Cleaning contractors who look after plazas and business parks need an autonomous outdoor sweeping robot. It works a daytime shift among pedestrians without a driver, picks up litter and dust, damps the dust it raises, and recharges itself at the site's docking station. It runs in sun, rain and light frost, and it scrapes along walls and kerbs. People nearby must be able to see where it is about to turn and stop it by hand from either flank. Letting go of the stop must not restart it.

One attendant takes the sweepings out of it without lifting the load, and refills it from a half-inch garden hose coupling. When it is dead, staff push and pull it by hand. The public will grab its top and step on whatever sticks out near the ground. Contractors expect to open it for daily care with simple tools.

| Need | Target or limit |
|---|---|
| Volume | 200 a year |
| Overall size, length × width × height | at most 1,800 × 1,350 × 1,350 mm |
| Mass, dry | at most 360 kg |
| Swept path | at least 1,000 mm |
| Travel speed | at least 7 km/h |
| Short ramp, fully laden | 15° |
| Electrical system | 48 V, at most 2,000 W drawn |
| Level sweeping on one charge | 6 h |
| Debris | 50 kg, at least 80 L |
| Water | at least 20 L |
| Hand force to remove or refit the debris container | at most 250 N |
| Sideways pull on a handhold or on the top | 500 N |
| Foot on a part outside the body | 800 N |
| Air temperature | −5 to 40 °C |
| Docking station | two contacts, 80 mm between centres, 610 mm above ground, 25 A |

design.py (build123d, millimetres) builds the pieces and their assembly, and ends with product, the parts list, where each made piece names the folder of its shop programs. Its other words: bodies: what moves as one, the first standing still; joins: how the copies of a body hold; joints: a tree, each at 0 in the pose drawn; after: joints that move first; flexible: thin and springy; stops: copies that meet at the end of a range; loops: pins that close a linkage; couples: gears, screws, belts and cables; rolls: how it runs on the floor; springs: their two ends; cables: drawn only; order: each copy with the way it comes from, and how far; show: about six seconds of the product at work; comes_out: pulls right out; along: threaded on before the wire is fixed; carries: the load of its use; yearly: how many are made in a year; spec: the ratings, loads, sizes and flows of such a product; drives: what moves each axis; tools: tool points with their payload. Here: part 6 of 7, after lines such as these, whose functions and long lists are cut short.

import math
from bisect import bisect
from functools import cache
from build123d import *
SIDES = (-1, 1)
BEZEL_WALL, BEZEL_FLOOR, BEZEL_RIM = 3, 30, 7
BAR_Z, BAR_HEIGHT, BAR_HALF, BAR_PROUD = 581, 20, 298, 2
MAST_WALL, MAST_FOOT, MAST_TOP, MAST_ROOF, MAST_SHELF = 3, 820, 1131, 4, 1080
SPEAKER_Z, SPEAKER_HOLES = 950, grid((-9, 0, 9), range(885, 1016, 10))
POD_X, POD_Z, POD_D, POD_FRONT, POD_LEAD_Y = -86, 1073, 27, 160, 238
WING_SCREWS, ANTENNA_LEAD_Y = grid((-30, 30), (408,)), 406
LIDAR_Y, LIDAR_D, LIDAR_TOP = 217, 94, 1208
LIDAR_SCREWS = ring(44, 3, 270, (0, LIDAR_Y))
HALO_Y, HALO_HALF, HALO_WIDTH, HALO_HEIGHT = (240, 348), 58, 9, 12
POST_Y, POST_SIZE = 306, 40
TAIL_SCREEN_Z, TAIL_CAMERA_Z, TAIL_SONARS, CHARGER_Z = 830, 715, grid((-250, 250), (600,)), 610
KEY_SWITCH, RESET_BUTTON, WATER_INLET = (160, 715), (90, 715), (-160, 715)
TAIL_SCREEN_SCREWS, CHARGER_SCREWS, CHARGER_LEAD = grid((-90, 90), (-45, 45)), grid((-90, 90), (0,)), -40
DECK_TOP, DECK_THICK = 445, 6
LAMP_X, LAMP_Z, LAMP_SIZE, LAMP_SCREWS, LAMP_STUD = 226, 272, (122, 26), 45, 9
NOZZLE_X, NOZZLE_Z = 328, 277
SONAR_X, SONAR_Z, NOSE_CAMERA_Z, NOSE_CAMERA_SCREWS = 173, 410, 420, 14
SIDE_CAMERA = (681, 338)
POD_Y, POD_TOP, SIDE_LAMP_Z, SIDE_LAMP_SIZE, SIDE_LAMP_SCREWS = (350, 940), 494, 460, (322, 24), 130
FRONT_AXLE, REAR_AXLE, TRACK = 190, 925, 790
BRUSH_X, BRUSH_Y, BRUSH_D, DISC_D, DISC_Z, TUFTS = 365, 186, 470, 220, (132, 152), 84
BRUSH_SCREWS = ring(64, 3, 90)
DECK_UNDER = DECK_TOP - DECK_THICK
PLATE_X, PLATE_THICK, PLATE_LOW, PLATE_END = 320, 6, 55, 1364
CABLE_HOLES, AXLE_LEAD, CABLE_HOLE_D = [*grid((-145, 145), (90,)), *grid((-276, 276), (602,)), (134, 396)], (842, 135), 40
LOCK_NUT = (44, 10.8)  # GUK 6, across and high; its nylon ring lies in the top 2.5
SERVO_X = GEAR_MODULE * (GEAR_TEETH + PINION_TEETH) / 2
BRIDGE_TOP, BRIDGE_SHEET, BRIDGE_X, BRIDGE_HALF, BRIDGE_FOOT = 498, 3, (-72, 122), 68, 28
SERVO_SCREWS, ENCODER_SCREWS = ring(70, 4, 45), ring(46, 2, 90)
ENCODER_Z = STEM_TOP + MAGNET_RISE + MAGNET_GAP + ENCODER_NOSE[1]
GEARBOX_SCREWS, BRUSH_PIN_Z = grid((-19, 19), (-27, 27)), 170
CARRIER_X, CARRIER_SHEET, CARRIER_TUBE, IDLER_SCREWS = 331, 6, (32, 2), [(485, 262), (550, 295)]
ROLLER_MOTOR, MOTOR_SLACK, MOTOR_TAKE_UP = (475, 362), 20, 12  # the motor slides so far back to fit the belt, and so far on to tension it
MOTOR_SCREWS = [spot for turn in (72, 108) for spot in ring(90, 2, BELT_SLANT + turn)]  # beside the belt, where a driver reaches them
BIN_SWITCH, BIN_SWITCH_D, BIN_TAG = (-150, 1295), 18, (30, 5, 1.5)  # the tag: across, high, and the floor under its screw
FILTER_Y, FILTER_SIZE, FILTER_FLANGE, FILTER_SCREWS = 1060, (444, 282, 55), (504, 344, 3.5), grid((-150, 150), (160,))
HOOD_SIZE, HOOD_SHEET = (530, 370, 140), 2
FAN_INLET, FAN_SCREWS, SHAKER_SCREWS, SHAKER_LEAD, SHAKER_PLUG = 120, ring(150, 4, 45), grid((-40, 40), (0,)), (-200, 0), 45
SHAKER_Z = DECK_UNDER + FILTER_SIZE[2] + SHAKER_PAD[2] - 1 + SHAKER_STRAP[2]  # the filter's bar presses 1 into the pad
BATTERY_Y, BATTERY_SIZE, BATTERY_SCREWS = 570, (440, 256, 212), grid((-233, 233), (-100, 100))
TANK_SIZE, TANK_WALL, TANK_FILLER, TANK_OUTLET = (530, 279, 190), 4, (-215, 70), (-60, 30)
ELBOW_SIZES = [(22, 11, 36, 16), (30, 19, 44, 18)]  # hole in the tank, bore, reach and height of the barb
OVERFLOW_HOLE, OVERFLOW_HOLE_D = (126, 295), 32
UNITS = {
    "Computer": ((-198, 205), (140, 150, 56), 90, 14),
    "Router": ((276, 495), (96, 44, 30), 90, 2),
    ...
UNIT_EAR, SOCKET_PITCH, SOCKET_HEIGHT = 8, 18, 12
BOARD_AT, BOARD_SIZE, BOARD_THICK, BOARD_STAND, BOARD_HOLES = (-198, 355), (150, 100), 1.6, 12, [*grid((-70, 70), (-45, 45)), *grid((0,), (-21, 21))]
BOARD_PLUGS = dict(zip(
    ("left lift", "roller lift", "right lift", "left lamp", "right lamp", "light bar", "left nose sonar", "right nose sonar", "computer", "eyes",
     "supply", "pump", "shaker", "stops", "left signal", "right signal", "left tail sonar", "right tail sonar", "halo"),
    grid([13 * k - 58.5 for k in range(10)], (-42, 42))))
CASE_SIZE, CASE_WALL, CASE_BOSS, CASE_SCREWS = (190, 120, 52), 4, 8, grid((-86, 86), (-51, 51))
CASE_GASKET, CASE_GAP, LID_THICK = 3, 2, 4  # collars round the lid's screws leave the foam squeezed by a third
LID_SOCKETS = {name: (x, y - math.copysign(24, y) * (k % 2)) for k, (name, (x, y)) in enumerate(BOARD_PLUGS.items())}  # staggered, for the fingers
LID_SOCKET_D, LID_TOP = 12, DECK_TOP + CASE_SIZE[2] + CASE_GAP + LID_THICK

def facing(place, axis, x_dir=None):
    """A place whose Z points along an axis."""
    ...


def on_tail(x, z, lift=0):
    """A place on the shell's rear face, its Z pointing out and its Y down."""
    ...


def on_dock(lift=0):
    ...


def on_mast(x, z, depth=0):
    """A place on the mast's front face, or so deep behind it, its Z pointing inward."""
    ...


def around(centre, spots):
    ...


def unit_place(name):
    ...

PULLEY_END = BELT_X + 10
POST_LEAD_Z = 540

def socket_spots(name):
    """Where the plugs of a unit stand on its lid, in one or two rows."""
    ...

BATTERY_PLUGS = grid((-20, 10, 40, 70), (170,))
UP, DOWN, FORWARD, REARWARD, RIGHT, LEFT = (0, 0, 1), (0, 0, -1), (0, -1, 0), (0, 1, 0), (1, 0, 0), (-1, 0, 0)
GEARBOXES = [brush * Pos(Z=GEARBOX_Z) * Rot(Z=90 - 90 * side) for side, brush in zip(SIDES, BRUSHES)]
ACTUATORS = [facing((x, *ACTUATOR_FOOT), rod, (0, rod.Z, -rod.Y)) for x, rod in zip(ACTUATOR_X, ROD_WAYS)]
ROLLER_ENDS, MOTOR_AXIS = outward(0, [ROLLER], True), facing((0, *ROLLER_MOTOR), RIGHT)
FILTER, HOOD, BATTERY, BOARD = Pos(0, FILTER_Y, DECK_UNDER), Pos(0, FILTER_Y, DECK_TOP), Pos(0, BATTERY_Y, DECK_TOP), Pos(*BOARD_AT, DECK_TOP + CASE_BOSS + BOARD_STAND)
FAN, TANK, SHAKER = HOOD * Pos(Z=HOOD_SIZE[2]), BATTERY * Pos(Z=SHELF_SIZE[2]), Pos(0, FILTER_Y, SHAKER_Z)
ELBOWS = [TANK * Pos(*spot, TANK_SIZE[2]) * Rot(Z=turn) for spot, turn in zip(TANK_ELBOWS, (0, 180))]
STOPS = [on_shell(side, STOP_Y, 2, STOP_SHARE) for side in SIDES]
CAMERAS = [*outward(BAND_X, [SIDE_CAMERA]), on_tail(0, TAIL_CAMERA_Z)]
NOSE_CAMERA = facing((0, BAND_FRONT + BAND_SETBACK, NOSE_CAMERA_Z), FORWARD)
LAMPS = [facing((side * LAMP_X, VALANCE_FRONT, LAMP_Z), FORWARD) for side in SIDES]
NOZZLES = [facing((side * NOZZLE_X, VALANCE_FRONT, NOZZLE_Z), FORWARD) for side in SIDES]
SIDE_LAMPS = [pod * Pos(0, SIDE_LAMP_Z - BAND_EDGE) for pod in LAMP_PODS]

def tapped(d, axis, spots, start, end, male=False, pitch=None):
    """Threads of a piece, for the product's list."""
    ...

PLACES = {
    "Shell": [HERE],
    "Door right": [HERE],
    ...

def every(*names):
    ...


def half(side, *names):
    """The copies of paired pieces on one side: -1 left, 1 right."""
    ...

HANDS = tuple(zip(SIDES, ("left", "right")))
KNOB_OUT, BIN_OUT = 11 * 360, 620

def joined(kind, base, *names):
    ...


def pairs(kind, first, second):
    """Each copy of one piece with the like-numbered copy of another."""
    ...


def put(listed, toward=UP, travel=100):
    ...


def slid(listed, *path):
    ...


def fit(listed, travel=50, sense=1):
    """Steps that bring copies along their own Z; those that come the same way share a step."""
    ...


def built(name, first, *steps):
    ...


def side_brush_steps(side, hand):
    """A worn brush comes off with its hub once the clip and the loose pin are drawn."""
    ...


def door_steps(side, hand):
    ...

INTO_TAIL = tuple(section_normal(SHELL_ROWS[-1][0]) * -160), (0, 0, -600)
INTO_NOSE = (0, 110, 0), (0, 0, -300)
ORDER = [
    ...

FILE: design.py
    *built("shell", every("Shell"), fit(every("Shell nut", "Door nut", "Stop body", "Stop head", "Key switch", "Reset button", "Grip washer", "Tail screen", "Charging block", "Tail sonar", "Water inlet") + ["Camera-3"], 60), fit(every("Grip")),
           fit(every("Switch nut")[:2], 45, -1), slid(["Switch nut-3", "Switch nut-4", "Camera nut-3", *every("Inlet nut", "Grip sleeve", "Screen washer")], *INTO_TAIL), *(slid([f"@{hand} stay"], *INTO_TAIL) for _, hand in HANDS),
           slid(every("Grip screw", "Screen screw"), *INTO_TAIL), *(slid(every(name), (0, -160, 0), (0, 0, -300)) for name in ("Charging washer", "Charging screw")),
           slid(["@duct"], (-160, 0, 0), (0, 0, -300)), slid(["@baffle"], (160, 0, 0), (0, 0, -300)), fit(every("Duct washer")), fit(every("Duct screw")),
           put(["@front panel"], FORWARD), *(slid([f"@{hand} bracket"], *INTO_NOSE) for _, hand in HANDS), slid(every("Bezel screw"), *INTO_NOSE), fit(every("Bracket washer")), fit(every("Bracket screw"))),
    *put(every("Shell spacer")), *put(["@shell"], UP, 700), *fit(every("Shell washer"), 400), *fit(every("Shell screw", "Stay screw"), 400),
    # mast
    *built("mast", every("Mast cover"), put(every("Lidar", "Beacon")), fit(every("Lidar washer"), 300), fit(every("Lidar screw"), 300), slid(every("Speaker"), (0, 20, 0), (0, 0, -160)),
           put(every("Head"), FORWARD, 120), fit(every("Head screw"), 30), put(every("Eye board"), FORWARD), fit(every("Eye board screw")), put(every("Window", "Head camera"), FORWARD),
           put(every("Eye diffuser"), FORWARD), built("wing", every("Wing"), put(every("Antenna"), DOWN)), put(["@wing"]), fit(every("Wing screw"), 200),
           put(every("Collar"), DOWN, 200), put(every("Collar seal"), DOWN, 200)),
    *put(["@mast"], UP, 340), *fit(every("Roof washer", "Roof grommet")), *fit(every("Roof screw")), *put(every("Halo")), *put(every("Halo strip")),
    # side brushes, doors and bin
    *(step for side, hand in HANDS for step in side_brush_steps(side, hand)),
    *(step for side, hand in HANDS for step in door_steps(side, hand)), *fit(every("Door lock")),
    *built("bin", every("Bin"), fit(every("Fascia nut")), put(every("Bin fascia"), REARWARD), fit(every("Fascia screw", "Bin pull", "Bin tag")), fit(every("Pull screw", "Tag screw")),
           fit(every("Bin axle"), 640), fit(every("Skid nut", "Bin axle washer")), fit(every("Bin skid", "Bin wheel sleeve")), fit(every("Bin wheel")), fit(every("Bin wheel washer")), fit(every("Skid screw", "Bin wheel screw"))),
    *put(["@bin"], REARWARD, BIN_OUT), *fit(every("Bin knob")),
]

JOINS = [
    *joined("weld", "Deck-1", "Side plate", "Chamber hood", "Nose rail", "Nose strut", "Hanger", "Bumper stay", "Throat plate", "Shaker strap", "Filter hood", "Hood end"),
    *([plate, copy, "weld"] for side, plate in zip(SIDES, every("Side plate")) for copy in ("Chamber hood-1", "Throat plate-1", "Deflector-1", *half(side, "Axle block", "Bin rail", "Knob lug"))),
    *([copy, hatch, kind] for side, hatch in zip(SIDES, every("Roller hatch")) for name, kind in (("Cover post", "weld"), ("Side skirt nut", "press")) for copy in half(side, name)),
    *([copy, "Chamber hood-1" if k < 4 else "Throat plate-1", "press"] for k, copy in enumerate(every("Flap nut"))), *joined("press", "Tank shelf-1", "Strap nut"),
    *joined("weld", "Filter hood-1", "Hood end"), *joined("press", "Filter hood-1", "Relay nut"), *joined("weld", "Drive arm-1", "Guard post"),
    *pairs("weld", "Grip plate", "Grip stay"), *pairs("weld", "Stay foot", "Grip stay"), *pairs("press", "Bracket nut", "Bezel bracket"), *pairs("glue", "Toe cushion", "Bezel bracket"),
    ["Fan seal-1", "Fan-1", "glue"], ["Vent seal-1", "Exhaust duct-1", "snap"], ["Baffle seal-1", "Vent baffle-1", "glue"],
    *([nut, base, "crimp"] for side, base in zip(SIDES, every("Vent baffle", "Exhaust duct")) for nut in half(side, "Duct nut")),
    *joined("weld", "Chamber hood-1", "Nose rail"), *pairs("weld", "Nose strut", "Nose rail"), *pairs("weld", "Nose strut", "Hanger"), *pairs("weld", "Foot stud", "Hanger"), ["Foot stud-3", "Hanger-1", "weld"],
    *joined("weld", "Fork crown-1", "Fork leg", "Stem"), *joined("weld", "Mast post-1", "Post foot", "Post cap"), ["Valance-1", "Front band-1", "weld"],
    *joined("weld", "Carrier tube-1", "Drive arm", "Lift lever"), ["Carrier hub-1", "Lift lever-1", "weld"], ["Carrier hub-2", "Drive arm-1", "weld"], ["Carrier stud-1", "Lift lever-1", "weld"],
    *([copy, f"Brush arm {hand}-1", "weld"] for side, hand in HANDS for copy in half(side, "Arm hub", "Arm stud", "Tuck hub", "Hub web", "Tuck stop")), *pairs("weld", "Hub web", "Tuck hub"),
    *([copy, f"Side band {hand}-1", "weld"] for side, hand in HANDS for copy in half(side, "Lamp pod", "Cover tab")),
    *joined("press", "Front band-1", "Front band nut"),
    *pairs("glue", "Side lamp frame", "Lamp pod"), *joined("glue", "Valance-1", "Bumper lamp frame"),
    *([*half(side, "Seam strap"), f"Arch panel {hand}-1", "weld"] for side, hand in HANDS),
    *([f"Door {part} {hand}-1", f"Door {hand}-1", "glue"] for _, hand in HANDS for part in ("liner", "seal")),
    *([hook, f"Door liner {hand}-1", "glue"] for side, hand in HANDS for hook in half(side, "Door hook")),
    *joined("glue", "Bezel-1", "Chin", "Fin", "Grille former", "Light bar", "Bar strip"), *joined("glue", "Grille-1", "Grille former"),
    *joined("glue", "Mast cover-1", "Collar", "Halo", "Speaker"), ["Wing-1", "Collar-1", "glue"], ["Halo strip-1", "Halo-1", "glue"], ["Antenna-1", "Wing-1", "glue"],
    ["Window-1", "Head-1", "glue"], ["Head camera-1", "Head-1", "glue"], *joined("glue", "Window-1", "Eye diffuser"), ["Stem magnet-1", "Magnet holder-1", "glue"], ["Magnet holder-1", "Stem-1", "glue"],
    ["Shaker pad-1", "Shaker strap-1", "glue"], ["Bin seal-1", "Deck-1", "glue"], ["Mouth seal-1", "Throat plate-1", "glue"], ["Collar seal-1", "Collar-1", "glue"],
    *joined("crimp", "Shell-1", "Shell nut", "Door nut"), *joined("crimp", "Bin-1", "Fascia nut", "Skid nut"), *joined("crimp", "Bezel-1", "Bezel nut"),
    *joined("press", "Shell-1", "Tail sonar"), *joined("press", "Front band-1", "Nose sonar"), *joined("press", "Tank-1", "Filler cap", "Tank outlet", "Tank elbow", "Overflow elbow"),
    *([copy, "Deck-1", "press"] for copy in every("Grommet")[:-1]), [every("Grommet")[-1], "Side plate-2", "press"], ["Hood grommet-1", "Filter hood-1", "press"], ["Post grommet-1", "Mast post-1", "press"],
    ["Roof grommet-1", "Mast cover-1", "press"], ["Overflow grommet-1", "Deck-1", "press"],
    *joined("press", "Headstock-1", "Stem bearing outer ring", "Stem seal"), *joined("press", "Front rim-1", "Wheel bearing outer ring"),
    *pairs("press", "Arm inner bush", "Arm hub"), *pairs("press", "Arm outer bush", "Arm hub"), *pairs("press", "Carrier bush", "Carrier hub"),
    *pairs("press", "Tuck lower bush", "Tuck hub"), *pairs("press", "Tuck upper bush", "Tuck hub"), *pairs("weld", "Kingpin", "Brush plate"),
    *([pin_copy, block_copy, "press"] for pin_copy, block_copy in zip(every("Guide pin"), ("Corner block B-1", "Corner block A-1", "Corner block A-2", "Corner block B-2"))),
]

RED_CORE, SHEATH, DRIVE_SHEATH, DATA_SHEATH, HOSE = "red rubber", "black rubber", "orange rubber", "grey rubber", "blue plastic"
INNER_LANE, MIDDLE_LANE, OUTER_LANE = 286, 298, 310  # looms pass the battery at these distances from the middle


def cable(d, finish, corners, body="frame"):
    """A cable through corners, each rounded; its first run and bend lie on a body."""
    points = [Vector(p) for p, before in zip(corners, [None, *corners]) if before is None or math.dist(p, before) > 0.1]
    runs = [(b - a).normalized() for a, b in zip(points, points[1:])]
    marks, radius = [(points[0], runs[0])], 3.6 * d
    for p, into, out in zip(points[1:], runs, runs[1:]):
        half_turn = math.radians(into.get_angle(out)) / 2
        if half_turn > 0.01:
            reach, rise = radius * math.tan(half_turn), radius * (1 / math.cos(half_turn) - 1)
            marks += [(p - into * reach, into), (p + (out - into).normalized() * rise, (into + out).normalized()), (p + out * reach, out)]
    marks.append((points[-1], runs[-1]))
    return {"d": d, "finish": finish, "through": [[body if k < 4 else "frame", tuple(p), tuple(toward)] for k, (p, toward) in enumerate(marks)]}


def loom(d, finish, start, end, level, *plan, body="frame"):
    """A cable that goes from each end to one level, and there follows points of a plan."""
    return cable(d, finish, [*start, *((x, y, level) for x, y, *_ in (start[-1], *plan, end[-1])), *end[::-1]], body)


def lead(place, start, length, *onward):
    """The end of a cable that leaves a piece along its -Z."""
    return [*(tuple((place * Pos(Z=start - run)).position) for run in (0, length)), *onward]


def plug(name, k):
    return [tuple((unit_place(name) * Pos(*socket_spots(name)[k], UNITS[name][1][2] + SOCKET_HEIGHT)).position)]


def board_plug(name):
    return [(*around(BOARD_AT, [LID_SOCKETS[name]])[0], LID_TOP + SOCKET_HEIGHT)]


def pigtail(name):
    """From a socket in the lid to its plug on the board; the slack that lets the lid be lifted is left undrawn."""
    ends = (*board_plug(name)[0][:2], LID_TOP - 7), tuple((BOARD * Pos(*BOARD_PLUGS[name], BOARD_THICK)).position)
    return {"d": 3, "finish": SHEATH, "through": [["frame", end, DOWN] for end in ends]}


def battery_plug(k, lane):
    y, z = BATTERY_PLUGS[k]
    return [(x, BATTERY_Y + y, DECK_TOP + z) for x in (-BATTERY_SIZE[0] / 2 - 12, -lane)]


def under(hole, side, out, back, z):
    """A cable's own place below one of a pair of deck holes."""
    x, y = CABLE_HOLES[2 * hole + (side > 0)]
    return (x + side * out * 9, y + back * 9, z)


def past(x, rear=730, front=415):
    """Along the battery's side, from the rear."""
    return (x, rear), (x, front)


def actuator_lead(k, side, out, z):
    start = lead(ACTUATORS[k] * Pos(-38), 14, 52)
    return [*start, *[(side * 260, *start[-1][1:])] * (k < 2), under(0, side, out, 1, z)]


def side_cables(side, hand, levels):
    """What each side has of its own, and the level at which each loom runs."""
    right, camera_y, lamp_y = side > 0, SIDE_CAMERA[0], sum(POD_Y) / 2
    motor = GEARBOXES[right] * facing((-27, 0, 31), RIGHT)
    ahead, astern = [(side * 60, 110), (-100, 280)] * right, [(side * 240, 412), (-100, 412)] * right
    return [
        loom(7, DRIVE_SHEATH, lead(motor, -122, 34, (side * 190, 171, 306), under(0, side, 0, 1, 360)), plug("Brush driver", 3 + right), levels[0], *[(130, 100), (160, 200)] * (not right), body=f"{hand} plate"),
        loom(5, SHEATH, actuator_lead(right, side, 1, 408), board_plug(f"{hand} lift"), levels[1], *ahead, body=f"{hand} actuator"),
        loom(4, SHEATH, lead(LAMPS[right], 0, 36, under(0, side, 0, -1, LAMP_Z)), board_plug(f"{hand} lamp"), levels[2], *ahead),
        loom(4, DATA_SHEATH, lead(PLACES["Nose sonar"][right], -20, 12, under(0, side, 1, -1, SONAR_Z)), board_plug(f"{hand} nose sonar"), levels[3], *ahead),
        loom(8, HOSE, lead(NOZZLES[right], -22, 36, under(0, side, 0, 0, NOZZLE_Z)), plug("Pump", right), levels[4], *ahead, (-OUTER_LANE, 400)),
        loom(4, DATA_SHEATH, lead(CAMERAS[right], -24, 18, (side * 373, camera_y, 424), (side * 373, CABLE_HOLES[2][1], 424), under(1, side, 1, 0, 424)), plug("Computer", 12 + right), levels[5], (side * MIDDLE_LANE, 430), *astern),
        loom(3, SHEATH, lead(SIDE_LAMPS[right], 0, 11, (side * 377, lamp_y, DECK_TOP + 5), (side * 288, lamp_y, DECK_TOP + 5)), board_plug(f"{hand} signal"), levels[6], (side * MIDDLE_LANE, 430), *astern),
        loom(4, DATA_SHEATH, lead(PLACES["Tail sonar"][right], -20, 50), board_plug(f"{hand} tail sonar"), levels[7], (TAIL_SONARS[right][0], 1250), *past(-MIDDLE_LANE, 1250)),
    ]


def axle_lead(back):
    (y, z), outside = AXLE_LEAD, PLATE_X + 24
    x, hole_y, high = under(1, 1, -1, back, 408 + back * 6)
    return [(262, y + back * 6, z), (outside, y + back * 6, z), (outside, y + back * 6, high), (outside, hole_y, high), (x, hole_y, high)]


def tank_barb(k, run=0):
    """The end of an elbow's barb, or a point so far beyond it."""
    *_, reach, high = ELBOW_SIZES[k]
    return tuple((ELBOWS[k] * Pos(0, reach + run, high)).position)


def in_mast(x, y, *top):
    return [*top, (x, y, top[-1][2])]


# Rails. 48 V 100 A: battery, main fuse, contactor, bus block; from there the traction controller (70 A peak; transaxle, its brake
#   and encoder), the roller driver (40 A; roller motor), the brush driver (2 x 8 A; both gear motors), the steering driver (15 A; servo
#   and stem encoder) and the fan (3 A). The charging block feeds the battery's own charge port (25 A).
# 48 V 10 A: control fuse, key switch, converter.
# 24 V 10 A: converter, body board; from there the three actuators (2 A each) and, each behind a resettable fuse, pump, shaker, lamps, signals, light bar, halo, eyes
#   and the safety relay.
# Stop circuit: the bin switch's two outputs run through both stop buttons to the safety relay's two channels. One of its contacts feeds the contactor's
#   coil, the other holds the switch that feeds the three actuators' bridges; the body board reads that contact. A button or a drawn bin cuts all drives and
#   lets the brake fall in. The relay stays off until the reset button is pressed and let go while the contactor's mirror contact is shut; the drives
#   then wait for a start on the screen.
# 12 V 10 A: converter, computer; from there lidar, cameras, screen, speaker, inertial unit and router. The body board reads the sonars.
# CAN runs from the computer to the battery, the body board, and along the four drivers to the fan.
# Water: from the coupling on the tail to the tank, which breathes, and runs over onto the ground, by a 19 mm hose; its watertight plug is for cleaning.
#   Pick-up hose on the tank's floor, pump, both nozzles. The hoses' clamps and the ties that hold the looms to deck and shell are left undrawn
CABLES = [
    loom(9, RED_CORE, battery_plug(3, INNER_LANE), plug("Fuse", 0), 615, (-INNER_LANE, 745), (-180, 745)),
    loom(9, SHEATH, battery_plug(2, MIDDLE_LANE), plug("Bus block", 7), 615, (-MIDDLE_LANE, 850), (0, 850)),
    cable(9, SHEATH, [*battery_plug(1, OUTER_LANE), (-OUTER_LANE, 1250, 615), *lead(on_dock() * Pos(X=CHARGER_LEAD), 0, 150)[::-1]]),
    loom(9, RED_CORE, plug("Fuse", 1), plug("Contactor", 1), 560),
    loom(9, RED_CORE, plug("Contactor", 2), plug("Bus block", 4), 560),
    loom(4, RED_CORE, lead(on_tail(*KEY_SWITCH) * Pos(3), -46, 24), plug("Fuse", 2), 745, (-108, 1200)),
    loom(4, RED_CORE, lead(on_tail(*KEY_SWITCH) * Pos(-3), -46, 34), plug("Converter", 3), 755, (-186, 1200)),
    loom(4, SHEATH, plug("Bus block", 5), plug("Converter", 2), 575),
    loom(12, DRIVE_SHEATH, plug("Bus block", 3), plug("Traction controller", 1), 555),
    loom(9, DRIVE_SHEATH, plug("Bus block", 2), plug("Roller driver", 0), 600, *past(INNER_LANE)),
    loom(6, DRIVE_SHEATH, plug("Bus block", 1), plug("Brush driver", 2), 535, *past(MIDDLE_LANE, 730, 330)),
    loom(6, DRIVE_SHEATH, plug("Bus block", 0), plug("Steering driver", 4), 570, *past(OUTER_LANE, 730, 230)),
    loom(6, DRIVE_SHEATH, plug("Bus block", 6), [(4, FILTER_Y, DECK_TOP + HOOD_SIZE[2] + 150)], 765),
    loom(6, SHEATH, plug("Converter", 0), board_plug("supply"), 545, *past(-MIDDLE_LANE, 730, 440)),
    loom(6, SHEATH, plug("Converter", 1), plug("Computer", 11), 555, *past(-INNER_LANE, 730, 330)),
    *map(pigtail, BOARD_PLUGS),
    # motors
    loom(10, DRIVE_SHEATH, axle_lead(-1), plug("Traction controller", 4), 560, (OUTER_LANE, 730)),
    loom(6, DATA_SHEATH, axle_lead(1), plug("Traction controller", 3), 555, (INNER_LANE, 730)),
    loom(9, DRIVE_SHEATH, lead(MOTOR_AXIS, CARRIER_X - 182, 49, (*CABLE_HOLES[4], ROLLER_MOTOR[1])), plug("Roller driver", 1), 540, body="carrier"),
    loom(7, DRIVE_SHEATH, [(SERVO_X, FRONT_AXLE, BRIDGE_TOP + 192)], plug("Steering driver", 1), 720),
    loom(4, DATA_SHEATH, [(0, FRONT_AXLE, ENCODER_Z + 30)], plug("Steering driver", 0), 570, (50, 135)),
    loom(5, SHEATH, actuator_lead(2, -1, -1, 396), board_plug("roller lift"), 575, body="roller actuator"),
    loom(5, SHEATH, plug("Pump", 2), board_plug("pump"), 600, (-INNER_LANE, 430)),
    loom(8, HOSE, lead(TANK * facing((-TANK_SIZE[0] / 2, *TANK_OUTLET), RIGHT), -16, 32, (-313, BATTERY_Y + TANK_OUTLET[0], 620), (*plug("Pump", 3)[0][:2], 560)), plug("Pump", 3), 560),
    cable(8, HOSE, [tuple((TANK * Pos(x - TANK_SIZE[0] / 2, TANK_OUTLET[0], z)).position) for x, z in ((10, TANK_OUTLET[1]), (40, TANK_OUTLET[1]), (110, 9), (200, 9))]),
    cable(16, HOSE, [tank_barb(0), tank_barb(0, 340), *lead(PLACES["Water inlet"][0], -40, 80)[::-1]]),
    cable(25, HOSE, [tank_barb(1), tank_barb(1, 30), (*OVERFLOW_HOLE, tank_barb(1)[2]), (*OVERFLOW_HOLE, DECK_UNDER - 60)]),
    loom(5, SHEATH, [(x, FILTER_Y + y, SHAKER_Z + 25) for x, y in ((0, -SHAKER_PLUG), (0, -90), (SHAKER_LEAD[0], -90), SHAKER_LEAD)], board_plug("shaker"), 625, *past(-MIDDLE_LANE, 960, 440)),
    # stop circuit
    loom(5, SHEATH, plug("Safety relay", 0), board_plug("stops"), 690, *past(-OUTER_LANE, 850, 440)),
    loom(5, SHEATH, lead(STOPS[0] * Pos(Y=-3), -46, 30), plug("Safety relay", 1), 720),
    cable(5, SHEATH, [*lead(STOPS[0] * Pos(Y=3), -46, 50), *lead(STOPS[1] * Pos(Y=3), -46, 50)[::-1]]),
    loom(5, SHEATH, lead(STOPS[1] * Pos(Y=-3), -46, 30), plug("Safety relay", 4), 795),
    loom(5, SHEATH, [(*BIN_SWITCH, DECK_UNDER + 58)], plug("Safety relay", 2), 680),
    loom(4, SHEATH, lead(on_tail(*RESET_BUTTON), -46, 24), plug("Safety relay", 3), 665, (-130, 1215)),
    loom(5, SHEATH, plug("Safety relay", 5), plug("Contactor", 0), 675),
    # data
    loom(5, DATA_SHEATH, battery_plug(0, INNER_LANE), plug("Computer", 10), 615, (-INNER_LANE, 300)),
    loom(5, DATA_SHEATH, plug("Computer", 0), plug("Steering driver", 2), 565, (60, 120)),
    loom(5, DATA_SHEATH, plug("Steering driver", 3), plug("Brush driver", 0), 520),
    loom(5, DATA_SHEATH, plug("Brush driver", 1), plug("Roller driver", 2), 520),
    loom(5, DATA_SHEATH, plug("Traction controller", 2), plug("Roller driver", 3), 545, *past(MIDDLE_LANE)),
    loom(4, DATA_SHEATH, plug("Traction controller", 0), [(-4, FILTER_Y, DECK_TOP + HOOD_SIZE[2] + 150)], 780),
    loom(5, DATA_SHEATH, plug("Computer", 6), board_plug("computer"), 535),
    loom(4, DATA_SHEATH, plug("Inertial unit", 0), plug("Computer", 9), 535, *past(-OUTER_LANE, 620, 300)),
    loom(5, DATA_SHEATH, plug("Router", 0), plug("Computer", 5), 545, (INNER_LANE, 400), (-60, 380)),
    loom(4, DATA_SHEATH, lead(NOSE_CAMERA, 0, 23, (-122, 55, NOSE_CAMERA_Z), under(0, -1, -1, -1, NOSE_CAMERA_Z)), plug("Computer", 1), 540),
    loom(4, DATA_SHEATH, lead(CAMERAS[2], -24, 40), plug("Computer", 8), 600, *past(-OUTER_LANE, 1240, 300)),
    loom(6, DATA_SHEATH, lead(on_tail(0, TAIL_SCREEN_Z), 0, 50), plug("Computer", 7), 700, *past(-OUTER_LANE, 1240, 260)),
    loom(4, SHEATH, [(0, y, BAR_Z) for y in (BEZEL_FLOOR, 70)], board_plug("light bar"), BAR_Z),
    # mast
    loom(6, DATA_SHEATH, [(0, LIDAR_Y, MAST_TOP), (0, LIDAR_Y, 1105), (8, 256, 1040)], plug("Computer", 4), 550),
    loom(3, DATA_SHEATH, in_mast(-25, POD_LEAD_Y, *lead(PLACES["Head camera"][0], -48, 30)), plug("Computer", 3), 550),
    loom(4, SHEATH, in_mast(-12, 268, *lead(PLACES["Eye board"][0], 0, 25)), board_plug("eyes"), 550),
    loom(3, SHEATH, in_mast(-8, 228, (0, on_mast(0, SPEAKER_Z, MAST_WALL + 16).position.Y, SPEAKER_Z), (0, 200, SPEAKER_Z)), plug("Computer", 2), 550),
    loom(3, SHEATH, [(0, y, MAST_TOP + 10) for y in (HALO_Y[1] - HALO_WIDTH - 3, POST_Y)], board_plug("halo"), POST_LEAD_Z, (0, 360)),
    loom(3, SHEATH, [*((0, ANTENNA_LEAD_Y + y, MAST_SHELF + 9) for y in (13, 0)), (0, ANTENNA_LEAD_Y, 1040), (0, 375, 1000)], plug("Router", 1), 555, (INNER_LANE, 410)),
    *side_cables(-1, "left", (540, 580, 600, 605, 590, 540, 550, 630)),
    *side_cables(1, "right", (545, 610, 585, 590, 575, 590, 550, 710)),
]

product = {
    "name": "Autonomous outdoor sweeper",
    "yearly": 200,
    "pieces": {
        "Shell": {"folder": "shell", "material": "HDPE", "finish": "#7d7c82 plastic"},
        "Door right": {"folder": "door_right", "material": "ABS", "finish": "#7d7c82 paint"},
        "Door liner right": {"folder": "door_liner_right", "material": "ABS", "finish": "black plastic"},
        "Door seal right": {"bought": "self-adhesive hollow D seal 14 x 12, soft EPDM sponge, 35 N/m when squeezed by 4, laid round the right door", "material": "foam", "finish": "black plastic", "grams": 70},
        "Door left": {"folder": "door_left", "material": "ABS", "finish": "#7d7c82 paint"},
        "Door liner left": {"folder": "door_liner_left", "material": "ABS", "finish": "black plastic"},
        "Door seal left": {"bought": "self-adhesive hollow D seal 14 x 12, soft EPDM sponge, 35 N/m when squeezed by 4, laid round the left door", "material": "foam", "finish": "black plastic", "grams": 70},
        "Door hook": {"folder": "door_hook", "material": "ABS", "finish": "black plastic"},
        "Door handle": {"folder": "door_handle", "material": "aluminium 6063-T6", "finish": "#12a9ea paint"},
        "Bezel": {"folder": "bezel", "material": "ABS", "finish": "#101013 paint"},
        "Chin": {"folder": "chin", "material": "PA12", "finish": "#101013 paint"},
        "Fin": {"folder": "fin", "material": "ABS", "finish": "black plastic"},
        "Grille": {"folder": "grille", "material": "ABS", "finish": "#1c1b20 paint"},
        "Grille former": {"folder": "grille_former", "material": "ABS", "finish": "black plastic"},
        "Light bar": {"folder": "light_bar", "material": "acrylic", "finish": "#ebe6ff plastic"},
        "Collar": {"folder": "collar", "material": "ASA", "finish": "#26252a plastic"},
        "Collar seal": {"bought": "self-adhesive EPDM foam strip 10 x 10, laid in the groove", "material": "foam", "finish": "black plastic", "grams": 22},
        "Mast cover": {"folder": "mast_cover", "material": "ASA", "finish": "#6d6a70 paint"},
        "Head": {"folder": "head", "material": "ASA", "finish": "#7d7c82 paint"},
        "Window": {"folder": "window", "material": "acrylic", "finish": "#0c0c14 plastic"},
        "Eye diffuser": {"folder": "eye_diffuser", "material": "acrylic", "finish": "#25cdf5 plastic"},
        "Wing": {"folder": "wing", "material": "ASA", "finish": "#6d6a70 paint"},
        "Halo": {"folder": "halo", "material": "acrylic", "finish": "#2f9df0 plastic"},
        "Grip": {"folder": "grip", "material": "aluminium 6061-T4", "finish": "#2c2c30 paint"},
        "Grip plate": {"folder": "grip_plate", "material": "mild steel S235", "finish": "#2c2c30 paint"},
        "Grip stay": {"folder": "grip_stay", "material": "mild steel S235", "finish": "#2c2c30 paint"},
        "Stay foot": {"folder": "stay_foot", "material": "mild steel S235", "finish": "#2c2c30 paint"},
        "Stay screw": {"bought": "ISO7380 M6x16 with locking patch"},
        "Front band": {"folder": "front_band", "material": "mild steel S235", "finish": "#57565b paint"},
        "Valance": {"folder": "valance", "material": "mild steel S235", "finish": "#57565b paint"},
        "Side band right": {"folder": "side_band_right", "material": "mild steel S235", "finish": "#57565b paint"},
        "Roller cover right": {"folder": "roller_cover_right", "material": "ABS", "finish": "#57565b paint"},
        "Arch panel right": {"folder": "arch_panel_right", "material": "mild steel S235", "finish": "#57565b paint"},
        "Quarter panel right": {"folder": "quarter_panel_right", "material": "mild steel S235", "finish": "#57565b paint"},
        "Side band left": {"folder": "side_band_left", "material": "mild steel S235", "finish": "#57565b paint"},
        "Roller cover left": {"folder": "roller_cover_left", "material": "ABS", "finish": "#57565b paint"},
        "Arch panel left": {"folder": "arch_panel_left", "material": "mild steel S235", "finish": "#57565b paint"},
        "Quarter panel left": {"folder": "quarter_panel_left", "material": "mild steel S235", "finish": "#57565b paint"},
        "Lamp pod": {"folder": "lamp_pod", "material": "mild steel S235", "finish": "#57565b paint"},
        "Corner block A": {"folder": "corner_block_a", "material": "aluminium A356", "finish": "#57565b paint"},
        "Corner block B": {"folder": "corner_block_b", "material": "aluminium A356", "finish": "#57565b paint"},
        "Guide roller": {"folder": "guide_roller", "material": "acetal (POM)", "finish": "#c4c2c4 plastic"},
        "Small guide roller": {"folder": "small_guide_roller", "material": "acetal (POM)", "finish": "#2a2a2d plastic"},
        "Identity plate": {"folder": "identity_plate", "material": "aluminium 5052-H32", "finish": "#e6e4f0 paint"},
        "Front tyre": {"bought": "solid wheel 260 x 80 with seats for 6204 bearings", "material": "rubber NR", "finish": "#9a9895 rubber", "grams": 2700},
        "Front rim": {"bought": "solid wheel 260 x 80 with seats for 6204 bearings", "material": "aluminium", "finish": "black paint", "grams": 2300},
        "Rear tyre": {"bought": "solid wheel 260 x 80, four holes on 80", "material": "rubber NR", "finish": "#a9a8a5 rubber", "grams": 2700},
        "Rear rim": {"bought": "solid wheel 260 x 80, four holes on 80", "material": "steel", "finish": "black paint", "grams": 1900},
        "Brush disc": {"bought": "side brush 470 mm, nylon tufts in a 220 mm disc", "material": "PP", "finish": "#55545a plastic", "grams": 480, "threads": tapped(6, "Z", BRUSH_SCREWS, DISC_Z[0] + 8, DISC_Z[1])},
        "Bristles": {"bought": "side brush 470 mm, nylon tufts in a 220 mm disc", "material": "nylon bristles", "finish": "#33363f plastic", "grams": 620},
        "Deck": {"folder": "deck", "material": "mild steel S235", "finish": "#2c2c30 paint"},
        "Side plate": {"folder": "side_plate", "material": "mild steel S235", "finish": "#2c2c30 paint"},
        "Chamber hood": {"folder": "chamber_hood", "material": "mild steel S235", "finish": "#2c2c30 paint"},
        "Throat plate": {"folder": "throat_plate", "material": "mild steel S235", "finish": "#2c2c30 paint"},
        "Deflector": {"folder": "deflector", "material": "mild steel S235", "finish": "#2c2c30 paint"},
        "Nose rail": {"folder": "nose_rail", "material": "mild steel S235", "finish": "#2c2c30 paint"},
        "Nose strut": {"folder": "nose_strut", "material": "mild steel S235", "finish": "#2c2c30 paint"},
        "Bumper stay": {"folder": "bumper_stay", "material": "mild steel S235", "finish": "#2c2c30 paint"},
        "Hanger": {"folder": "hanger", "material": "mild steel S235", "finish": "#2c2c30 paint"},
        "Foot stud": {"folder": "foot_stud", "material": "structural steel S355", "finish": "#2c2c30 paint"},
        "Axle block": {"folder": "axle_block", "material": "mild steel S235", "finish": "#2c2c30 paint"},
        "Bin rail": {"folder": "bin_rail", "material": "mild steel S235", "finish": "#2c2c30 paint"},
        "Roller hatch": {"folder": "roller_hatch", "material": "mild steel S235", "finish": "#2c2c30 paint"},
        "Hatch screw": {"bought": "ISO7380 M6x10 with locking patch"},
        "Cover post": {"folder": "cover_post", "material": "mild steel S235", "finish": "#2c2c30 paint"},
        "Knob lug": {"folder": "knob_lug", "material": "mild steel S235", "finish": "#2c2c30 paint"},
        "Bezel bracket": {"folder": "bezel_bracket", "material": "mild steel S235", "finish": "#2c2c30 paint"},
        "Toe cushion": {"bought": "EPDM sponge edge trim for 3 mm sheet, cushion 7 x 7, 16 long", "material": "foam", "finish": "black plastic", "grams": 0.7},
        "Bracket nut": {"bought": "CLINCH M5"},
        "Bracket washer": {"bought": "penny washer M5, 20 x 1.5", "material": "zinc steel", "finish": "zinc steel", "grams": 3.4},
        "Bracket screw": {"bought": "ISO7380 M5x12 with locking patch"},
        "Grommet": {"bought": "rubber grommet for a 40 hole in 6 mm plate", "material": "rubber EPDM", "finish": "black rubber", "grams": 8},
        "Flap": {"folder": "flap", "material": "rubber EPDM", "finish": "black rubber"},
        "Front flap": {"folder": "front_flap", "material": "rubber EPDM", "finish": "black rubber"},
        "Flap strip": {"folder": "flap_strip", "material": "mild steel S235", "finish": "zinc steel"},
        "Flap screw": {"bought": "ISO7380 M5x10 with locking patch"},
        "Flap nut": {"bought": "CLINCH M5"},
        "Side skirt": {"folder": "side_skirt", "material": "rubber EPDM", "finish": "black rubber"},
        "Side skirt strip": {"folder": "side_skirt_strip", "material": "mild steel S235", "finish": "zinc steel"},
        "Side skirt screw": {"bought": "ISO7380 M5x10 with locking patch"},
        "Side skirt nut": {"bought": "CLINCH M5"},
        "Transaxle": {"bought": "transaxle with brushless motor 48 V 800 W, 20:1 gearbox with differential, spring brake with hand release, and encoder", "material": "aluminium", "finish": "aluminium", "grams": 18500},
        "Half shaft": {"bought": "transaxle with brushless motor 48 V 800 W, 20:1 gearbox with differential, spring brake with hand release, and encoder", "material": "steel", "finish": "steel", "grams": 2200, "threads": tapped(8, "Z", [(0, 0)], 19.5, -2)},
        "Transaxle screw": {"bought": "ISO4762 M8x20 with locking patch"},
        "Rear hub key": {"bought": "parallel key DIN6885 A 8x7x32", "material": "steel C45", "finish": "steel", "grams": 13},
        "Rear hub": {"folder": "rear_hub", "material": "steel C45", "finish": "zinc steel"},

        "Rear hub washer": {"bought": "penny washer M8, 32 x 2", "material": "zinc steel", "finish": "zinc steel", "grams": 12},
        "Rear hub screw": {"bought": "ISO4762 M8x20 with locking patch"},
        "Wheel bolt": {"bought": "ISO4017 M10x16 with locking patch"},
        "Headstock": {"folder": "headstock", "material": "mild steel S235", "finish": "zinc steel"},
        "Headstock screw": {"bought": "ISO4762 M6x16 with locking patch"},
        "Stem bearing outer ring": {"bought": "taper roller bearing 30206, 30 x 62 x 17.25", "material": "bearing steel 100Cr6", "finish": "ground steel", "grams": 76},
        "Stem bearing inner ring": {"bought": "taper roller bearing 30206, 30 x 62 x 17.25", "material": "bearing steel 100Cr6", "finish": "ground steel", "grams": 154},
        "Stem sleeve": {"folder": "stem_sleeve", "material": "mild steel S235", "finish": "blackened steel"},
        "Stem seal": {"bought": "rotary shaft seal 40 x 62 x 7", "material": "rubber NBR", "finish": "black rubber", "grams": 22},
        "Fork crown": {"folder": "fork_crown", "material": "mild steel S235", "finish": "#2c2c30 paint"},
        "Fork leg": {"folder": "fork_leg", "material": "mild steel S235", "finish": "#2c2c30 paint"},
        "Stem": {"folder": "stem", "material": "structural steel S355", "finish": "#2c2c30 paint"},
        "Stem key": {"bought": "parallel key DIN6885 A 8x7x22", "material": "steel C45", "finish": "steel", "grams": 9},
        "Steering gear": {"folder": "steering_gear", "material": "steel C45", "finish": "blackened steel"},
        "Stem nut": {"bought": "shaft lock nut GUK 6 with nylon insert (nyloc), M30 x 1.5", "material": "steel", "finish": "zinc steel", "grams": 50, "threads": tapped(30, "Z", [(0, 0)], 0, LOCK_NUT[1], pitch=1.5)},
        "Magnet holder": {"folder": "magnet_holder", "material": "aluminium 6061-T6", "finish": "aluminium"},
        "Stem magnet": {"bought": "MAGNET 6x3, diametrically magnetised"},
        "Servo bridge": {"folder": "servo_bridge", "material": "mild steel S235", "finish": "zinc steel"},
        "Bridge screw": {"bought": "ISO4762 M5x8 with locking patch"},
        "Servo": {"bought": "servo motor 48 V 200 W with encoder and 25:1 planetary gearbox, 60 flange", "material": "aluminium", "finish": "black paint", "grams": 2400, "threads": tapped(5, "Z", SERVO_SCREWS, 0, 12)},
        "Servo shaft": {"bought": "servo motor 48 V 200 W with encoder and 25:1 planetary gearbox, 60 flange", "material": "steel", "finish": "steel", "grams": 125},
        "Servo screw": {"bought": "ISO4762 M5x12 with locking patch"},
        "Pinion key": {"bought": "parallel key DIN6885 A 5x5x28", "material": "steel C45", "finish": "steel", "grams": 5},
        "Steering pinion": {"folder": "steering_pinion", "material": "steel C45", "finish": "blackened steel"},
        "Pinion screw": {"bought": "ISO4026 M5x6 with locking patch"},
        "Encoder stand": {"folder": "encoder_stand", "material": "aluminium 6061-T6", "finish": "aluminium"},
        "Steering encoder": {"bought": "absolute magnetic angle sensor 12 V, 14 bit", "material": "aluminium", "finish": "aluminium", "grams": 60},
        "Encoder screw": {"bought": "ISO4762 M3x25 with locking patch"},
        "Front axle": {"folder": "front_axle", "material": "steel C45", "finish": "zinc steel"},
        "Wheel bearing outer ring": {"bought": "BEARING 6204 2RS"},
        "Wheel bearing inner ring": {"bought": "BEARING 6204 2RS"},
        "Axle spacer": {"folder": "axle_spacer", "material": "mild steel S235", "finish": "zinc steel"},
        "Axle bolt": {"bought": "ISO4017 M10x25 with locking patch"},
        "Cross shaft": {"folder": "cross_shaft", "material": "stainless steel 304", "finish": "stainless steel"},
        "Cross shaft washer": {"bought": "penny washer M6, 25 x 1.5", "material": "zinc steel", "finish": "zinc steel", "grams": 5},
        "Cross shaft screw": {"bought": "ISO4762 M6x16 with locking patch"},
        "Brush arm left": {"folder": "brush_arm_left", "material": "mild steel S235", "finish": "#2c2c30 paint"},
        "Brush arm right": {"folder": "brush_arm_right", "material": "mild steel S235", "finish": "#2c2c30 paint"},
        "Arm hub": {"folder": "pivot_hub", "material": "mild steel S235", "finish": "#2c2c30 paint"},
        "Arm stud": {"folder": "lever_stud", "material": "structural steel S355", "finish": "#2c2c30 paint"},
        "Arm inner bush": {"bought": "self-lubricating polymer bush with flange, 16/18 x 17", "material": "bearing plastic", "finish": "grey plastic", "grams": 2},
        "Arm outer bush": {"bought": "self-lubricating polymer bush with flange, 16/18 x 17", "material": "bearing plastic", "finish": "grey plastic", "grams": 2},
        "Tuck hub": {"folder": "tuck_hub", "material": "mild steel S235", "finish": "#2c2c30 paint"},
        "Hub web": {"folder": "hub_web", "material": "mild steel S235", "finish": "#2c2c30 paint"},
        "Tuck lower bush": {"bought": "self-lubricating polymer bush with flange, 20/22 x 17", "material": "bearing plastic", "finish": "grey plastic", "grams": 2},
        "Tuck upper bush": {"bought": "self-lubricating polymer bush with flange, 20/22 x 17", "material": "bearing plastic", "finish": "grey plastic", "grams": 2},
        "Tuck stop": {"folder": "tuck_stop", "material": "mild steel S235", "finish": "#2c2c30 paint"},
        "Tuck spring": {"folder": "tuck_spring", "material": "stainless steel 304", "finish": "stainless steel"},
        "Brush plate": {"folder": "brush_plate", "material": "structural steel S355", "finish": "#2c2c30 paint"},
        "Kingpin": {"folder": "kingpin", "material": "structural steel S355", "finish": "#2c2c30 paint"},
        "Kingpin washer": {"bought": "penny washer M6, 30 x 1.5", "material": "zinc steel", "finish": "zinc steel", "grams": 8},
        "Kingpin screw": {"bought": "ISO4762 M6x16 with locking patch"},
        "Brush gearbox": {"bought": "angle gear motor 48 V 90 W brushless, 30:1, 100 rpm, 6 N m", "material": "aluminium", "finish": "aluminium", "grams": 1200, "threads": tapped(6, "Z", GEARBOX_SCREWS, 0, 12)},
        "Brush motor": {"bought": "angle gear motor 48 V 90 W brushless, 30:1, 100 rpm, 6 N m", "material": "steel", "finish": "black paint", "grams": 1500},
        "Brush shaft": {"bought": "angle gear motor 48 V 90 W brushless, 30:1, 100 rpm, 6 N m", "material": "steel", "finish": "steel", "grams": 130},
        "Gearbox screw": {"bought": "ISO7380 M6x20 with locking patch"},
        "Brush hub": {"folder": "brush_hub", "material": "aluminium 6061-T6", "finish": "aluminium"},
        "Brush screw": {"bought": "ISO4762 M6x18 with locking patch"},
        "Brush pin": {"bought": "grooved clevis pin 6 x 36", "material": "stainless steel", "finish": "stainless steel", "grams": 9},
        "Brush clip": {"bought": "DIN6799 5"},
        "Brush actuator": {"bought": "self-locking electric linear actuator 24 V, 1000 N, 10 mm/s, stroke 30, with end switches and slotted rod eye", "material": "aluminium and zinc", "finish": "aluminium", "grams": 680},
        "Brush actuator rod": {"bought": "self-locking electric linear actuator 24 V, 1000 N, 10 mm/s, stroke 30, with end switches and slotted rod eye", "material": "stainless steel", "finish": "chrome", "grams": 200},
        "Roller actuator": {"bought": "self-locking electric linear actuator 24 V, 1000 N, 10 mm/s, stroke 30, with end switches and slotted rod eye", "material": "aluminium and zinc", "finish": "aluminium", "grams": 680},
        "Roller actuator rod": {"bought": "self-locking electric linear actuator 24 V, 1000 N, 10 mm/s, stroke 30, with end switches and slotted rod eye", "material": "stainless steel", "finish": "chrome", "grams": 200},
        "Runner": {"bought": "self-lubricating polymer bush, 10/12 x 20", "material": "bearing plastic", "finish": "grey plastic", "grams": 1},
        "Foot clip": {"bought": "DIN6799 8"},
        "Arm clip": {"bought": "DIN6799 8"},
        "Carrier clip": {"bought": "DIN6799 8"},
        "Drive arm": {"folder": "drive_arm", "material": "mild steel S235", "finish": "#2c2c30 paint"},
        "Lift lever": {"folder": "lift_lever", "material": "mild steel S235", "finish": "#2c2c30 paint"},
        "Idler arm": {"folder": "idler_arm", "material": "mild steel S235", "finish": "#2c2c30 paint"},
        "Idler screw": {"bought": "ISO4762 M6x12 with locking patch"},
        "Guard post": {"folder": "guard_post", "material": "mild steel S235", "finish": "#2c2c30 paint"},
        "Belt guard": {"folder": "belt_guard", "material": "steel DC01", "finish": "#2c2c30 paint"},
        "Guard screw": {"bought": "ISO7380 M6x10 with locking patch"},
        "Carrier tube": {"folder": "carrier_tube", "material": "mild steel S235", "finish": "#2c2c30 paint"},
        "Carrier hub": {"folder": "pivot_hub", "material": "mild steel S235", "finish": "#2c2c30 paint"},
        "Carrier stud": {"folder": "lever_stud", "material": "structural steel S355", "finish": "#2c2c30 paint"},
        "Carrier bush": {"bought": "self-lubricating polymer bush with flange, 16/18 x 17", "material": "bearing plastic", "finish": "grey plastic", "grams": 2},
        "Bearing cup": {"folder": "bearing_cup", "material": "aluminium 6061-T6", "finish": "aluminium"},
        "Cup screw": {"bought": "ISO7380 M6x12 with locking patch"},
        "Roller bearing outer ring": {"bought": "double-row angular contact ball bearing 3204 2RS, 20 x 47 x 20.6", "material": "bearing steel 100Cr6", "finish": "ground steel", "grams": 75},
        "Roller bearing inner ring": {"bought": "double-row angular contact ball bearing 3204 2RS, 20 x 47 x 20.6", "material": "bearing steel 100Cr6", "finish": "ground steel", "grams": 85},
        "Cup circlip": {"bought": "bore circlip DIN 472 47 x 1.75", "material": "spring steel", "finish": "blackened steel", "grams": 7, "flexible": True},
        "Idler stub": {"folder": "idler_stub", "material": "steel C45", "finish": "zinc steel"},
        "Drive stub": {"folder": "drive_stub", "material": "steel C45", "finish": "zinc steel"},
        "Roller key": {"bought": "parallel key DIN6885 A 6x6x22", "material": "steel C45", "finish": "steel", "grams": 6},
        "Roller pulley": {"folder": "roller_pulley", "material": "aluminium 6061-T6", "finish": "aluminium"},
        "Stub washer": {"bought": "penny washer M8, 28 x 2", "material": "zinc steel", "finish": "zinc steel", "grams": 9},
        "Stub screw": {"bought": "ISO4762 M8x16 with locking patch"},
        "Roller core": {"bought": "main roller brush 280 x 620, eight chevron rows of nylon on a PP core", "material": "PP", "finish": "black plastic", "grams": 1700},
        "Roller bristles": {"bought": "main roller brush 280 x 620, eight chevron rows of nylon on a PP core", "material": "nylon bristles", "finish": "#d9d7b0 plastic", "grams": 2100},
        "Roller motor": {"bought": "brushless gear motor 48 V 800 W with 3:1 planetary stage, 1000 rpm, 7.4 N m, shaft 19", "material": "aluminium", "finish": "black paint", "grams": 7000, "threads": tapped(6, "Z", MOTOR_SCREWS, CARRIER_X, CARRIER_X - 13)},
        "Roller motor shaft": {"bought": "brushless gear motor 48 V 800 W with 3:1 planetary stage, 1000 rpm, 7.4 N m, shaft 19", "material": "steel", "finish": "steel", "grams": 650, "threads": tapped(6, "Z", [(0, 0)], PULLEY_END - 0.5, PULLEY_END - 18)},
        "Roller motor screw": {"bought": "ISO7380 M6x16 with locking patch"},
        "Motor key": {"bought": "parallel key DIN6885 A 6x6x20", "material": "steel C45", "finish": "steel", "grams": 5},
        "Motor pulley": {"folder": "motor_pulley", "material": "steel C45", "finish": "zinc steel"},
        "Motor washer": {"bought": "penny washer M6, 25 x 1.5", "material": "zinc steel", "finish": "zinc steel", "grams": 5},
        "Motor pulley screw": {"bought": "ISO4762 M6x16 with locking patch"},
        "Belt": {"bought": "cogged V-belt XPZ, 9.7 x 8, datum length 850", "material": "rubber", "finish": "black rubber", "grams": 55},
        "Bin": {"folder": "bin", "material": "HDPE", "finish": "#2a2a2d plastic"},
        "Bin axle": {"folder": "bin_axle", "material": "aluminium 6061-T6", "finish": "aluminium"},
        "Bin axle washer": {"bought": "penny washer M6, 25 x 1.5", "material": "zinc steel", "finish": "zinc steel", "grams": 5},
        "Skid nut": {"bought": "blind rivet nut M6, flat head, sheet 3-5.5, steel", "material": "zinc steel", "finish": "zinc steel", "grams": 4.7, "threads": tapped(6, "Z", [(0, 0)], -10, -16.5)},
        "Bin skid": {"folder": "bin_skid", "material": "brass C360", "finish": "brass"},
        "Skid screw": {"bought": "ISO7380 M6x40 with locking patch"},
        "Bin wheel sleeve": {"bought": "steel spacer 10 x 6.2 x 20.5", "material": "zinc steel", "finish": "zinc steel", "grams": 8},
        "Bin wheel": {"bought": "nylon wheel 100 x 20, plain bore 10", "material": "PA6", "finish": "black plastic", "grams": 110},
        "Bin wheel washer": {"bought": "large washer ISO7093 M6, 18 x 1.6", "material": "zinc steel", "finish": "zinc steel", "grams": 2.8},
        "Bin wheel screw": {"bought": "ISO7380 M6x40 with locking patch"},
        "Bin seal": {"folder": "bin_seal", "material": "foam", "finish": "black plastic"},
        "Mouth seal": {"folder": "mouth_seal", "material": "foam", "finish": "black plastic"},
        "Bin fascia": {"folder": "bin_fascia", "material": "mild steel S235", "finish": "#57565b paint"},
        "Fascia nut": {"bought": "blind rivet nut M6, flat head, sheet 3-5.5, steel", "material": "zinc steel", "finish": "zinc steel", "grams": 4.7, "threads": tapped(6, "Z", [(0, 0)], -10, -16.5)},
        "Fascia screw": {"bought": "ISO7380 M6x20"},
        "Bin pull": {"bought": "bridge handle 120 for M6 screws", "material": "PA6-GF30", "finish": "black plastic", "grams": 50},
        "Pull screw": {"bought": "ISO4762 M6x25"},
        "Bin knob": {"bought": "star knob 32 with M6 x 10 stud", "material": "PA6 and steel", "finish": "black plastic", "grams": 18, "threads": tapped(6, "Z", [(0, 0)], 0, -10, True)},
        "Bin switch": {"bought": "coded RFID safety sensor M18 x 1, 24 V, two outputs, range 10 mm, IP67", "material": "PBT", "finish": "yellow plastic", "grams": 40, "threads": tapped(BIN_SWITCH_D, "Z", [(0, 0)], 45, 0, True, 1)},
        "Bin switch nut": {"bought": "panel nut M18 x 1", "material": "brass", "finish": "nickel", "grams": 8, "threads": tapped(BIN_SWITCH_D, "Z", [(0, 0)], 0, 4, pitch=1)},
        "Bin tag": {"bought": "coded RFID disc tag 30 x 5", "material": "PA6", "finish": "yellow plastic", "grams": 4},
        "Tag screw": {"bought": "TAPPING 4.2x13"},
        "Filter": {"bought": "pleated polyester panel filter 444 x 282 x 55 with gasketed flange, two hooks and a shaker bar on its pleats", "material": "polyester and steel", "finish": "#e8e4d8 plastic", "grams": 2800},
        "Filter screw": {"bought": "captive thumb screw with folding D-ring, M6 x 12", "material": "stainless steel", "finish": "stainless steel", "grams": 10, "threads": tapped(6, "Z", [(0, 0)], 0, -12, True)},
        "Shaker": {"bought": "sealed vibrator 24 V 15 W with keyed M12 plug", "material": "aluminium", "finish": "black paint", "grams": 450, "threads": tapped(5, "Z", SHAKER_SCREWS, 0, 8)},
        "Shaker screw": {"bought": "ISO7380 M5x10 with locking patch"},
        "Shaker strap": {"folder": "shaker_strap", "material": "mild steel S235", "finish": "#2c2c30 paint"},
        "Shaker pad": {"folder": "shaker_pad", "material": "rubber EPDM", "finish": "black rubber"},
        "Filter hood": {"folder": "filter_hood", "material": "mild steel S235", "finish": "#2c2c30 paint"},
        "Hood end": {"folder": "hood_end", "material": "mild steel S235", "finish": "#2c2c30 paint"},
        "Hood grommet": {"bought": "rubber grommet for a 12 hole in 2 mm sheet", "material": "rubber EPDM", "finish": "black rubber", "grams": 1},
        "Fan": {"bought": "centrifugal fan with brushless motor 48 V 120 W, 2800 rpm, outlet grille and CAN driver", "material": "aluminium", "finish": "aluminium", "grams": 3400, "threads": tapped(5, "Z", FAN_SCREWS, 0, 9)},
        "Impeller": {"bought": "centrifugal fan with brushless motor 48 V 120 W, 2800 rpm, outlet grille and CAN driver", "material": "aluminium", "finish": "aluminium", "grams": 500},
        "Fan screw": {"bought": "ISO4762 M5x10 with locking patch"},
        "Exhaust duct": {"folder": "exhaust_duct", "material": "HDPE", "finish": "black plastic"},
        "Fan seal": {"folder": "fan_seal", "material": "foam", "finish": "black plastic"},
        "Vent seal": {"bought": "snap-in EPDM sponge edge seal for a 3 mm wall, cushion 9 x 6", "material": "foam", "finish": "black plastic", "grams": 12},
        "Vent baffle": {"folder": "vent_baffle", "material": "aluminium 5052-H32", "finish": "#101013 paint"},
        "Baffle seal": {"folder": "baffle_seal", "material": "foam", "finish": "black plastic"},
        "Duct screw": {"bought": "ISO7380 M6x25 with locking patch"},
        "Duct washer": {"bought": "penny washer M6, 25 x 1.5", "material": "zinc steel", "finish": "zinc steel", "grams": 5},
        "Duct nut": {"bought": "blind rivet nut M6, flat head, sheet 3-5.5, steel", "material": "zinc steel", "finish": "zinc steel", "grams": 4.7, "threads": tapped(6, "Z", [(0, 0)], -10, -16.5)},
        "Battery": {"bought": "lithium iron phosphate battery 48 V 100 Ah with protection board and thermistors", "material": "steel case", "finish": "#22345a paint", "grams": 38000},
        "Battery screw": {"bought": "ISO4762 M6x12 with locking patch"},
        "Tank shelf": {"folder": "tank_shelf", "material": "mild steel S235", "finish": "#2c2c30 paint"},
        "Shelf screw": {"bought": "ISO4762 M5x8"},
        "Tank": {"folder": "tank", "material": "HDPE", "finish": "#e9e7df plastic"},
        "Tank strap": {"folder": "tank_strap", "material": "mild steel S235", "finish": "zinc steel"},
        "Strap screw": {"bought": "ISO7380 M5x8 with locking patch"},
        "Strap nut": {"bought": "CLINCH M5"},
        "Filler cap": {"bought": "expanding plug 50 with wing nut, watertight to 0.5 bar", "material": "rubber EPDM", "finish": "black rubber", "grams": 45},
        "Tank outlet": {"bought": "push-in tank grommet 16 with 8 mm barb", "material": "rubber EPDM", "finish": "black rubber", "grams": 6},
        "Tank elbow": {"bought": "push-in tank elbow 22 with 13 mm barb", "material": "rubber EPDM", "finish": "black rubber", "grams": 14},
        "Overflow elbow": {"bought": "push-in tank elbow 30 with 19 mm bore", "material": "rubber EPDM", "finish": "black rubber", "grams": 22},
        "Overflow grommet": {"bought": "rubber grommet for a 32 hole in 6 mm plate", "material": "rubber EPDM", "finish": "black rubber", "grams": 6},
        "Water inlet": {"bought": "bulkhead hose coupling M22 with check valve, 5 L/min flow limiter and 13 mm barb", "material": "acetal (POM)", "finish": "black plastic", "grams": 25, "threads": tapped(22, "Z", [(0, 0)], -0.5, -16, True, 1.5)},
        "Inlet nut": {"bought": "panel nut M22 x 1.5", "material": "PA6", "finish": "grey plastic", "grams": 4, "threads": tapped(22, "Z", [(0, 0)], 0, 5, pitch=1.5)},
        "Computer": {"bought": "fanless navigation computer 12 V 40 W", "material": "aluminium", "finish": "black paint", "grams": 1700},
        "Router": {"bought": "cellular router with satellite receiver 12 V 5 W", "material": "aluminium", "finish": "aluminium", "grams": 300},
        "Inertial unit": {"bought": "inertial measurement unit 12 V 1 W", "material": "aluminium", "finish": "red paint", "grams": 70},
        "Pump": {"bought": "diaphragm water pump 24 V 20 W, 0.6 L/min at 4 bar, with bypass", "material": "plastic", "finish": "black plastic", "grams": 620},
        "Converter": {"bought": "DC converter 48 V to 24 V 10 A and 12 V 10 A, fused outputs", "material": "aluminium", "finish": "aluminium", "grams": 850},
        "Fuse": {"bought": "fuse holder 80 V with a 100 A main fuse and a 10 A control fuse", "material": "plastic", "finish": "black plastic", "grams": 130},
        "Contactor": {"bought": "sealed main contactor 48 V 100 A with precharge and mirror contact, coil 24 V", "material": "plastic", "finish": "black plastic", "grams": 480},
        "Bus block": {"bought": "two-pole distribution block 150 A with branch fuses", "material": "plastic", "finish": "grey plastic", "grams": 380},
        "Traction controller": {"bought": "brushless traction controller 48 V 70 A peak, CAN, brake output", "material": "aluminium", "finish": "aluminium", "grams": 1100},
        "Roller driver": {"bought": "brushless driver 48 V 800 W, CAN", "material": "aluminium", "finish": "aluminium", "grams": 650},
        "Brush driver": {"bought": "two-channel brushless driver 48 V 2 x 8 A, CAN", "material": "aluminium", "finish": "aluminium", "grams": 400},
        "Steering driver": {"bought": "servo driver 48 V 15 A peak, CAN", "material": "aluminium", "finish": "aluminium", "grams": 350},
        "Safety relay": {"bought": "two-channel safety relay 24 V 2 W with monitored reset and feedback loop, sealed IP67", "material": "plastic", "finish": "yellow plastic", "grams": 300},
        "Relay nut": {"bought": "CLINCH M5"},
        "Unit screw": {"bought": "ISO4762 M5x8"},
        "Case screw": {"bought": "ISO4762 M5x16 with locking patch"},
        "Board case": {"bought": "die-cast aluminium box 190 x 120 x 52", "material": "aluminium", "finish": "aluminium", "grams": 590,
                       "threads": tapped(3, "Z", BOARD_HOLES, CASE_BOSS, CASE_BOSS - 6) + tapped(5, "Z", CASE_SCREWS, 0, 14) + tapped(5, "Z", CASE_SCREWS, CASE_SIZE[2] + CASE_GAP, CASE_SIZE[2] + CASE_GAP - 14)},
        "Board standoff": {"bought": "male-female hexagon standoff M3 x 12 + 5, brass", "material": "brass", "finish": "brass", "grams": 2, "threads": tapped(3, "Z", [(0, 0)], 0, -5, True) + tapped(3, "Z", [(0, 0)], BOARD_STAND, BOARD_STAND - 8)},
        "Body board": {"folder": "body_board", "material": "FR4", "finish": "green plastic"},
        "Board screw": {"bought": "ISO4762 M3x6"},
        "Case gasket": {"folder": "case_gasket", "material": "foam", "finish": "black plastic"},
        "Case lid": {"folder": "case_lid", "material": "aluminium 5052-H32", "finish": "aluminium"},
        "Lid socket": {"bought": "M12 panel socket IP67 with pigtail, screw-in M12 x 1, 12 A", "material": "brass", "finish": "nickel", "grams": 16, "threads": tapped(LID_SOCKET_D, "Z", [(0, 0)], 0, -7, True, 1)},
        "CAN socket": {"bought": "M12 panel socket IP67, 5 poles A-coded, with PH pigtail, screw-in M12 x 1, 4 A", "material": "brass", "finish": "nickel", "grams": 16, "threads": tapped(LID_SOCKET_D, "Z", [(0, 0)], 0, -7, True, 1)},  # keyed unlike the others, so that no supply lead fits the bus
        "Lid screw": {"bought": "ISO4762 M5x16"},
        "Mast post": {"folder": "mast_post", "material": "mild steel S235", "finish": "#2c2c30 paint"},
        "Post foot": {"folder": "post_foot", "material": "mild steel S235", "finish": "#2c2c30 paint"},
        "Post shim": {"folder": "post_shim", "material": "mild steel S235", "finish": "zinc steel"},
        "Post cap": {"folder": "post_cap", "material": "mild steel S235", "finish": "#2c2c30 paint"},
        "Post grommet": {"bought": "rubber grommet for an 18 hole in 3 mm sheet", "material": "rubber EPDM", "finish": "black rubber", "grams": 2},
        "Roof grommet": {"bought": "IP67 membrane grommet for a 16 hole and a 3 mm lead", "material": "rubber EPDM", "finish": "black rubber", "grams": 2},
        "Post screw": {"bought": "ISO4762 M6x20 with locking patch"},
        "Roof washer": {"bought": "large washer ISO7093 M5, 15 x 1", "material": "zinc steel", "finish": "zinc steel", "grams": 1.2},
        "Roof screw": {"bought": "ISO7380 M5x12"},
        "Lidar": {"bought": "16-line lidar 12 V 14 W, Ethernet, with a lit status cap", "material": "aluminium", "finish": "#0e1014 paint", "grams": 870, "threads": tapped(4, "Z", [(x, y - LIDAR_Y) for x, y in LIDAR_SCREWS], 0, 10)},
        "Lidar washer": {"bought": "large washer ISO7093 M4, 12 x 1", "material": "zinc steel", "finish": "zinc steel", "grams": 0.8},
        "Lidar screw": {"bought": "ISO4762 M4x12"},
        "Beacon": {"bought": "16-line lidar 12 V 14 W, Ethernet, with a lit status cap", "material": "PC", "finish": "#e8d6d2 plastic", "grams": 70},
        "Halo strip": {"bought": "self-adhesive LED strip 24 V 1 W, blue", "material": "silicone", "finish": "white plastic", "grams": 3},
        "Eye board": {"folder": "eye_board", "material": "FR4", "finish": "black plastic"},
        "Eye board screw": {"bought": "TAPPING 2.9x9.5"},
        "Head screw": {"bought": "TAPPING 3.5x16"},
        "Wing screw": {"bought": "TAPPING 4.2x16"},
